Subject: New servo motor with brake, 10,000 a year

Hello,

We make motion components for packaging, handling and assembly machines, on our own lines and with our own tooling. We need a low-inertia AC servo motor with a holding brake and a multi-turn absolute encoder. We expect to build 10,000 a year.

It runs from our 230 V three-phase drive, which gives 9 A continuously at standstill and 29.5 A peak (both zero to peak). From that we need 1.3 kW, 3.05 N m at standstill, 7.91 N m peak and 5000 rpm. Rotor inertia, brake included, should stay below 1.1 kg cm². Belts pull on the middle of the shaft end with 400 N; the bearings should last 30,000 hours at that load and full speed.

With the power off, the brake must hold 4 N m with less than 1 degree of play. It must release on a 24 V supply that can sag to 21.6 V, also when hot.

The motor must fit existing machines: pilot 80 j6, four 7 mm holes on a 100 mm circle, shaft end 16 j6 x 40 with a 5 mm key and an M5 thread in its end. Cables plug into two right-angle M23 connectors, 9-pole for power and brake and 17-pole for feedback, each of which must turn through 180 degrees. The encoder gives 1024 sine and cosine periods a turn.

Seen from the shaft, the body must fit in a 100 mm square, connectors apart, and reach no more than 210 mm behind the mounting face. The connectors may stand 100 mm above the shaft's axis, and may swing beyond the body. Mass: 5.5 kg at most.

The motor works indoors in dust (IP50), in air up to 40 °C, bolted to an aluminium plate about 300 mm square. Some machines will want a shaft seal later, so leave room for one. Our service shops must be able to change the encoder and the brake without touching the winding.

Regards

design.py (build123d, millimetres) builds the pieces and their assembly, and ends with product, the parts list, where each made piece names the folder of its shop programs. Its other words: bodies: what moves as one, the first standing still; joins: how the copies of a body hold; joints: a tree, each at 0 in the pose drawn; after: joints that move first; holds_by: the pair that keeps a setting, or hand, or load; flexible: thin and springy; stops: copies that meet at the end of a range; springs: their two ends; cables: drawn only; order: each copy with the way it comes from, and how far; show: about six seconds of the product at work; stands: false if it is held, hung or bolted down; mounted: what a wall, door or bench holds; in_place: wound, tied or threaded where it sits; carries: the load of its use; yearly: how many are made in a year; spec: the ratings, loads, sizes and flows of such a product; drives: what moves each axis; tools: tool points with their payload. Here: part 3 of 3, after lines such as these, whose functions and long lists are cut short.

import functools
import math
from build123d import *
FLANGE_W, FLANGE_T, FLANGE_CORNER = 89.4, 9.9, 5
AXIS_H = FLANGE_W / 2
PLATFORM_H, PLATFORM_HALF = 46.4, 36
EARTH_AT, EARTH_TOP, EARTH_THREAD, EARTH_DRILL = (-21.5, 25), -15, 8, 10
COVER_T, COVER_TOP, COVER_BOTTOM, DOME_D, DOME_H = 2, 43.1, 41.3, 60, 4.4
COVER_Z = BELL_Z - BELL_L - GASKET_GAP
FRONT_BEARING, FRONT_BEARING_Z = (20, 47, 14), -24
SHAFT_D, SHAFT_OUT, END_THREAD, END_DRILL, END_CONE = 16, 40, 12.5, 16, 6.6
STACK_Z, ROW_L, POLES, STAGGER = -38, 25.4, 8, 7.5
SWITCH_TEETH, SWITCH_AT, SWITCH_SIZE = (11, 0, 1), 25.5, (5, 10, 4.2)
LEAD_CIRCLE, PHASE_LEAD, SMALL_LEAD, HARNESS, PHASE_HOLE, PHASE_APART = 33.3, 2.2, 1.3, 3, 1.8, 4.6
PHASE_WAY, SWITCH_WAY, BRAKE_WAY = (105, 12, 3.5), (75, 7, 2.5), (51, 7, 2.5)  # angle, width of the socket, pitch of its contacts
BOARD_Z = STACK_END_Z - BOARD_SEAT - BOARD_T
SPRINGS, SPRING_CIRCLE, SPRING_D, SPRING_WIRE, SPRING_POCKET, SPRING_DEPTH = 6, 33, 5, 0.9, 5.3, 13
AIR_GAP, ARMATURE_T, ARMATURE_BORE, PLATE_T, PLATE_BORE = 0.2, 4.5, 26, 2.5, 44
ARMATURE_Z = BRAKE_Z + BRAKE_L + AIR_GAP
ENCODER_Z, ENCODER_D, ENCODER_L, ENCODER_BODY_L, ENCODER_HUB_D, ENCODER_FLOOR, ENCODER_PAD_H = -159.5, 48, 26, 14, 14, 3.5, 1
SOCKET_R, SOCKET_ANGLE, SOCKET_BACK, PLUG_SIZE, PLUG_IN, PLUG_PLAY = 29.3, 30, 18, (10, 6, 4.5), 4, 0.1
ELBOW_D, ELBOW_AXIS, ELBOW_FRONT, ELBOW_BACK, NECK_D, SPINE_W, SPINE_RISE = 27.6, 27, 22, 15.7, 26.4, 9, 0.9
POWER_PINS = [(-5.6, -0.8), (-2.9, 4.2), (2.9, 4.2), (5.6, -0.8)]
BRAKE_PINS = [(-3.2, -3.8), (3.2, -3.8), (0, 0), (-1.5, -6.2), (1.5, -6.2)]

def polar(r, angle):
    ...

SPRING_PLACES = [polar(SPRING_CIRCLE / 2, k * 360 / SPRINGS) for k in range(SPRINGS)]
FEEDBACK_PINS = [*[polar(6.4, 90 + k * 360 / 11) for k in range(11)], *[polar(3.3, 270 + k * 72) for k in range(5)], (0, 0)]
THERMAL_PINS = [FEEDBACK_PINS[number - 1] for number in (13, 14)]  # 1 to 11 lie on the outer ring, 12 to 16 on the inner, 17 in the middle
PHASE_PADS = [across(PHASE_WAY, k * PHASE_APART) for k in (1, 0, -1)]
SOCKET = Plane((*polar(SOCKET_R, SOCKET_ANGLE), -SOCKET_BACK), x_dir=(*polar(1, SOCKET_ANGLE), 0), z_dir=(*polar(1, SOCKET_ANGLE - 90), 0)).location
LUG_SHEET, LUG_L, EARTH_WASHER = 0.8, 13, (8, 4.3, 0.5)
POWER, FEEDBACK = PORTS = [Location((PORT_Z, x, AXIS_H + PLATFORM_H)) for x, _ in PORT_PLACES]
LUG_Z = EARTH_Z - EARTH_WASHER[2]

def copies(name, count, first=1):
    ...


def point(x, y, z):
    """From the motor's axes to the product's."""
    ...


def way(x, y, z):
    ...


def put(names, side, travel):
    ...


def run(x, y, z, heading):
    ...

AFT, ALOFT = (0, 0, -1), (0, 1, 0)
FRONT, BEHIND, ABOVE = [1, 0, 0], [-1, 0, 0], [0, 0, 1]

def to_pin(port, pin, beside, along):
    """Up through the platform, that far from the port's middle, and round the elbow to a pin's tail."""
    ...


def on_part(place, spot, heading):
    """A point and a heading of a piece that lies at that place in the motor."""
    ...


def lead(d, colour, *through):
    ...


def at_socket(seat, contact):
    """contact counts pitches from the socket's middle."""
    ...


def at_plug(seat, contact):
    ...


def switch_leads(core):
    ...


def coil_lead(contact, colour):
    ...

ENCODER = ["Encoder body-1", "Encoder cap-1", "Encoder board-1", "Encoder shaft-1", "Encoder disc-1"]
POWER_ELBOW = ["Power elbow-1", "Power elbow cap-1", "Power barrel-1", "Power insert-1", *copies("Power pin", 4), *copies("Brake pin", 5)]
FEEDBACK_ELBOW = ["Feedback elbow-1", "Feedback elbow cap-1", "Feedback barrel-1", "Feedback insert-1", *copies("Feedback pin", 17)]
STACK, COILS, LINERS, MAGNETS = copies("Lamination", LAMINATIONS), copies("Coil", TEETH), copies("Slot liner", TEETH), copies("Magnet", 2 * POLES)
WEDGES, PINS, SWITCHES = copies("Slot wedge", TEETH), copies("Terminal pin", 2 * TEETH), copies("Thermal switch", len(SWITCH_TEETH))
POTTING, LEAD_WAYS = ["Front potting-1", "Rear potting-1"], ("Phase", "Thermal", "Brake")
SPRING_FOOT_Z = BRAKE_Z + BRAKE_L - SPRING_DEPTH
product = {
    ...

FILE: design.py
    "bodies": {
        "frame": ["Housing-1"],
        "rotor": ["Shaft-1", "Shaft key-1", *copies("Rotor core", 2), *MAGNETS, "Magnet sleeve-1", *copies("Balance ring", 2), "Front bearing inner-1", "Rear bearing inner-1",
                  "Shaft circlip-1", "Support washer-1", "Brake hub-1", "Hub key-1", "Hub circlip-1",
                  "Friction disc-1",  # it also slides along its hub, by half the air gap
                  "Encoder shaft-1", "Encoder disc-1", "Centre screw-1"],
        "armature": ["Armature-1"],
        "power swivel": POWER_ELBOW,
        "feedback swivel": FEEDBACK_ELBOW,
    },
    "joins": [
        *[[a, b, "glue"] for a, b in zip(STACK, STACK[1:])],
        *[[sheet, "Housing-1", "press"] for sheet in STACK[2:]],  # shrunk in with the housing at 180 C
        ["End insulator-1", STACK[0], "glue"], ["End insulator-2", STACK[-1], "glue"],
        *[[pin, "End insulator-2", "press"] for pin in PINS],
        *[[coil, "End insulator-1", "tie"] for coil in COILS],  # wound over both insulators
        *[[COILS[k // 2], pin, "solder"] for k, pin in enumerate(PINS)],
        *[[pin, "Connection board-1", "solder"] for pin in PINS],
        *[[switch, COILS[k], "glue"] for switch, k in zip(SWITCHES, SWITCH_TEETH)],
        ["Phase socket-1", "Lead post-1", "glue"], ["Thermal socket-1", "Lead post-1", "glue"],
        # The potting bonds the whole winding, and the stack to the housing
        *[[liner, coil, "glue"] for liner, coil in zip(LINERS, COILS)],
        *[[name, "Rear potting-1", "glue"] for name in (*WEDGES, "Lead post-1", "Connection board-1", STACK[-1], "Housing-1")],
        *[[name, "Front potting-1", "glue"] for name in (STACK[0], "Housing-1")],
        *[[name, "Shaft-1", "press"] for name in (*copies("Rotor core", 2), *copies("Balance ring", 2), "Front bearing inner-1", "Rear bearing inner-1", "Shaft key-1")],
        *[[name, f"Rotor core-{k // POLES + 1}", "glue"] for k, name in enumerate(MAGNETS)],
        *[["Magnet sleeve-1", name, "glue"] for name in copies("Balance ring", 2)],
        *[[ring, core, "glue"] for ring, core in zip(copies("Balance ring", 2), copies("Rotor core", 2))],  # aluminium loses its press as it warms
        ["Brake hub-1", "Shaft-1", "glue"],  # retaining compound, against fretting as the torque reverses
        # Thread-locker
        *[[screw, "Housing-1", "glue"] for screw in (*copies("Frame screw", 8), "Stator screw-1")],
        *[[screw, "Rear bell-1", "glue"] for screw in (*copies("Tether screw", 2), *copies("Connector screw", 8))],
        *[[screw, "Brake body-1", "glue"] for screw in (*copies("Brake screw", 3), *copies("Brake mount screw", 3))],
        *[[screw, "Encoder body-1", "glue"] for screw in copies("Encoder screw", 2)],
        ["Centre screw-1", "Shaft-1", "glue"],
        ["Bore circlip-1", "Front flange-1", "snap"], ["Shaft circlip-1", "Shaft-1", "snap"], ["Hub circlip-1", "Shaft-1", "snap"],
        ["Brake coil-1", "Brake body-1", "glue"], ["Brake socket-1", "Brake body-1", "glue"],
        *[[name, "Rear bell-1", "snap"] for name in ("Lead grommet-1", *copies("Port bush", 2))],
        ["Encoder plug-1", "Encoder cap-1", "snap"], *[[f"{name} plug-1", f"{name} socket-1", "snap"] for name in LEAD_WAYS],
        *[[name, "Housing-1", "glue"] for name in (*copies("Warning label", 2), "Rating label-1")],
        ["Barcode label-1", "Front flange-1", "glue"],
    ],
    "joints": [
        {"name": "shaft", "type": "hinge", "on": "frame", "moves": "rotor", "at": point(0, 0, FRONT_BEARING_Z), "axis": FRONT, "after": {"brake": AIR_GAP}},
        {"name": "brake", "type": "slide", "on": "frame", "moves": "armature", "at": point(0, 0, ARMATURE_Z), "axis": BEHIND, "range": [0, AIR_GAP]},
        {"name": "power swivel", "type": "hinge", "on": "frame", "moves": "power swivel", "at": list(POWER.position), "axis": ABOVE, "range": [-180, 0],
         "holds_by": ["Power base-1", "Power elbow-1"]},
        {"name": "feedback swivel", "type": "hinge", "on": "frame", "moves": "feedback swivel", "at": list(FEEDBACK.position), "axis": ABOVE, "range": [0, 180],
         "holds_by": ["Feedback base-1", "Feedback elbow-1"]},
    ],
    "stops": [{"joint": "brake", "at": 0, "between": ["Armature-1", "Friction disc-1"]}, {"joint": "brake", "at": AIR_GAP, "between": ["Armature-1", "Brake body-1"]}],
    "springs": [{"copy": f"Brake spring-{k + 1}", "from": ["frame", point(x, y, SPRING_FOOT_Z)], "to": ["armature", point(x, y, ARMATURE_Z)]} for k, (x, y) in enumerate(SPRING_PLACES)],
    "drives": [
        {"joint": "shaft", "by": ["Coil-1", "Magnet-1"], "rated": 3.05, "peak": 7.91, "speed": 5000 * 6, "brake": True},
    ],
    "tools": [{"on": "Shaft-1", "at": point(0, 0, SHAFT_OUT / 2), "payload_kg": 40}],  # the radial load of 400 N
    # Rails, all from the servo drive in its cabinet, which also holds the fuses, the brake's switch and suppressor, and the safe stop:
    #   230 V three-phase, 9 A stall and 29.5 A peak: power pins A, B, C, three 1.5 mm2 leads, phase plug and socket, lead post, connection board, twelve coils in star
    #   earth: power pin D, 1.5 mm2 lead, ring lug on the bell; on through bare joint faces to housing, flange and connectors, and through screws and toothed washers to the cover
    #   24 V DC, 0.55 A: power pins F, G, two leads, brake plug and socket, brake coil
    #   5 V DC, 0.1 A, with sine, cosine and data: feedback pins 1 to 6, 9 and 10, eight-core harness, encoder plug
    #   over-temperature input: feedback pins 13 and 14, two leads, thermal plug and socket, three switches in series, one on a coil of each phase;
    #     they guard against lasting overload, and the drive's I2t limit against peak current
    "cables": [
        *[lead(PHASE_LEAD, colour, run(*pad, BOARD_Z, AFT), at_socket(PHASE_WAY, contact)) for pad, contact, colour in zip(PHASE_PADS, (1, 0, -1), ("brown", "black", "blue"))],
        *switch_leads(0.5), *switch_leads(-0.5),
        coil_lead(0.5, "red"), coil_lead(-0.5, "black"),
        # The connectors' tails
        lead(PHASE_LEAD, "brown", at_plug(PHASE_WAY, 1), run(-15.7, 33.2, -166, (-8, 4, -5)), *to_pin(0, POWER_PINS[0], -2.1, -3.7)),
        lead(PHASE_LEAD, "black", at_plug(PHASE_WAY, 0), run(-13.7, 31.7, -167.3, (-7, 4, -6)), *to_pin(0, POWER_PINS[1], 0, -5)),
        lead(PHASE_LEAD, "blue", at_plug(PHASE_WAY, -1), run(-10.9, 34.7, -166.3, (-10, 0, -3)), *to_pin(0, POWER_PINS[2], 0.1, -1.7)),
        lead(PHASE_LEAD, "green", run(EARTH_AT[0], EARTH_AT[1] + LUG_L, LUG_Z - 1.9, ALOFT), *to_pin(0, POWER_PINS[3], -1.9, 1)),
        lead(SMALL_LEAD, "red", at_plug(BRAKE_WAY, 0.5), run(7.7, 28.4, -165.5, (-10, 0, -2)), *to_pin(0, BRAKE_PINS[0], 2.2, 3.1)),
        lead(SMALL_LEAD, "black", at_plug(BRAKE_WAY, -0.5), run(9, 27.3, -169.6, (-5, 1, -8)), *to_pin(0, BRAKE_PINS[1], 2.5, 0.7)),
        lead(SMALL_LEAD, "white", at_plug(SWITCH_WAY, 0.5), run(12.7, 34.5, -164.8, (6, 8, -2)), *to_pin(1, THERMAL_PINS[1], 4.5, 0.5)),
        lead(SMALL_LEAD, "white", at_plug(SWITCH_WAY, -0.5), run(13.8, 33.2, -163.8, (9, 4, -2)), *to_pin(1, THERMAL_PINS[0], 2.5, 2.5)),
        lead(HARNESS, "grey", on_part(Pos(0, 0, ENCODER_Z) * SOCKET, (0, 0, PLUG_IN - PLUG_SIZE[1]), AFT),  # its eight cores fan out to their pins in the elbow
             run(20, 30, -173, (-2, 10, 2)), *to_pin(1, FEEDBACK_PINS[-1], 0, -2.7)),
    ],
    "order": [
        {"group": "stator", "steps": [
            {"put": STACK[:1]},
            *[put(sheet, BEHIND, 5) for sheet in STACK[1:]],
            put(LINERS, BEHIND, 60),
            put("End insulator-1", FRONT, 15), put("End insulator-2", BEHIND, 15), put(PINS, BEHIND, 10),
            {"put": COILS, "in_place": "wound"},
            put(WEDGES, BEHIND, 75), put(SWITCHES, BEHIND, 15), put("Connection board-1", BEHIND, 15),
            put("Lead post-1", BEHIND, 10), put(["Phase socket-1", "Thermal socket-1"], BEHIND, 10)]},
        {"group": "brake magnet", "steps": [
            {"put": ["Brake body-1"]},
            put("Brake coil-1", FRONT, 18), put("Brake socket-1", BEHIND, 10), put(copies("Brake spring", SPRINGS), FRONT, 18),
            put("Armature-1", FRONT, 10), put(copies("Spacer", 3), FRONT, 10)]},
        {"group": "rotor", "steps": [
            {"put": ["Shaft-1"]},
            put("Balance ring-1", BEHIND, 135), put("Rotor core-1", BEHIND, 130), put(MAGNETS[:POLES], BEHIND, 130),
            put("Rotor core-2", BEHIND, 105), put(MAGNETS[POLES:], BEHIND, 105), put("Balance ring-2", BEHIND, 80), put("Magnet sleeve-1", BEHIND, 135),
            put("Hub key-1", ABOVE, 10), put("Brake hub-1", BEHIND, 65), put("Hub circlip-1", BEHIND, 52),
            # The disc goes on its hub in the open, and the brake is closed round it; the counterplate passes over the magnets
            put("Friction disc-1", BEHIND, 56), put("@brake magnet", BEHIND, 56), put("Counterplate-1", FRONT, 155), put(copies("Brake screw", 3), FRONT, 25),
            put("Support washer-1", BEHIND, 30), put(["Rear bearing inner-1", "Rear bearing outer-1"], BEHIND, 28)]},
        # The bell only slides over bearing and sockets, and its screws are reached from behind, so it comes off the same way
        {"group": "rear end", "steps": [
            {"put": ["Rear bell-1"]},
            put("Lead grommet-1", BEHIND, 40), put("Rear O-ring-1", FRONT, 10), put("Wave spring-1", FRONT, 18),
            put("@rotor", FRONT, 30), put(copies("Brake mount screw", 3), BEHIND, 50)]},
        {"group": "front end", "steps": [
            {"put": ["Front flange-1"]},
            put(["Front bearing inner-1", "Front bearing outer-1"], FRONT, 30), put("Bore circlip-1", FRONT, 15), put("Front O-ring-1", BEHIND, 20)]},
        {"group": "encoder", "steps": [{"put": ENCODER}, put("Tether-1", FRONT, 10), put(copies("Encoder screw", 2), FRONT, 10)]},
        {"put": ["Housing-1"]},
        put("@stator", BEHIND, 130), put("Stator screw-1", [0, 0, -1], 10),
        {"put": POTTING, "in_place": "poured"},  # round a mandrel in the bore, which also holds the post's end
        put("@rear end", BEHIND, 200), put(copies("Frame screw", 4, 5), BEHIND, 50),
        # A tube presses the front bearing on by its inner ring, with the shaft backed at its stub
        put("@front end", FRONT, 70), put("Shaft circlip-1", FRONT, 55), put(copies("Frame screw", 4), FRONT, 20),
        put(copies("Port bush", 2), ABOVE, 12), put(copies("Connector O-ring", 2), ABOVE, 10),
        # Each connector comes whole, with its tails, whose plugs and lug drop through the bush; its elbow is swung aside for the screws
        put(["Power base-1", "Feedback base-1"], ABOVE, 15), put(copies("Connector screw", 8), ABOVE, 20),
        put(POWER_ELBOW, ABOVE, 15), put(FEEDBACK_ELBOW, ABOVE, 15),
        put("Toothed washer-1", BEHIND, 25), put("Earth lug-1", BEHIND, 25), put("Earth screw-1", BEHIND, 30),
        put([f"{name} plug-1" for name in LEAD_WAYS], BEHIND, 36),

        put("@encoder", BEHIND, 35), put("Centre screw-1", BEHIND, 35), put(copies("Tether screw", 2), BEHIND, 35),
        put("Encoder plug-1", way(*polar(1, SOCKET_ANGLE + 90), 0), 6),
        put("Cover gasket-1", BEHIND, 10), put("Rear cover-1", BEHIND, 12), put(copies("Cover washer", 4), BEHIND, 5), put(copies("Cover screw", 4), BEHIND, 12),
        put("Shaft key-1", ABOVE, 10),
        put("Warning label-1", [0, -1, 0], 10), put("Warning label-2", [0, 1, 0], 10), put("Rating label-1", [0, 0, -1], 10), put("Barcode label-1", FRONT, 12),
    ],
    "show": [
        {"move": {"brake": AIR_GAP}, "seconds": 0.3},
        {"move": {"shaft": 1080}, "seconds": 2.2},
        {"move": {"shaft": 270}, "seconds": 1.5},
        {"move": {"brake": 0}, "seconds": 0.3},
        {"move": {"power swivel": -120, "feedback swivel": 120}, "seconds": 1.1},
        {"move": {"power swivel": 0, "feedback swivel": 0}, "seconds": 1.1},
    ],
    "carries": [{"on": ["Shaft-1"], "newtons": 400}],
    "stands": False,
    "mounted": ["Front flange-1"],
    "spec": {
        "grams": 4600,
        "size": [SHAFT_OUT - COVER_Z + COVER_T + DOME_H, FLANGE_W, AXIS_H + PLATFORM_H + ELBOW_AXIS + ELBOW_D / 2 + SPINE_RISE],
        "volts": 230, "watts": 1300, "ip": 50,
        "mates": [["Front flange-1", "PCD 100"], ["Shaft-1", "M5"]],
        "loads": [{"on": "Shaft-1", "newtons": 400, "way": [0, 0, -1], "at": point(0, 0, SHAFT_OUT / 2)}, {"joint": "shaft", "newton_metres": 7.91}],
    },
}
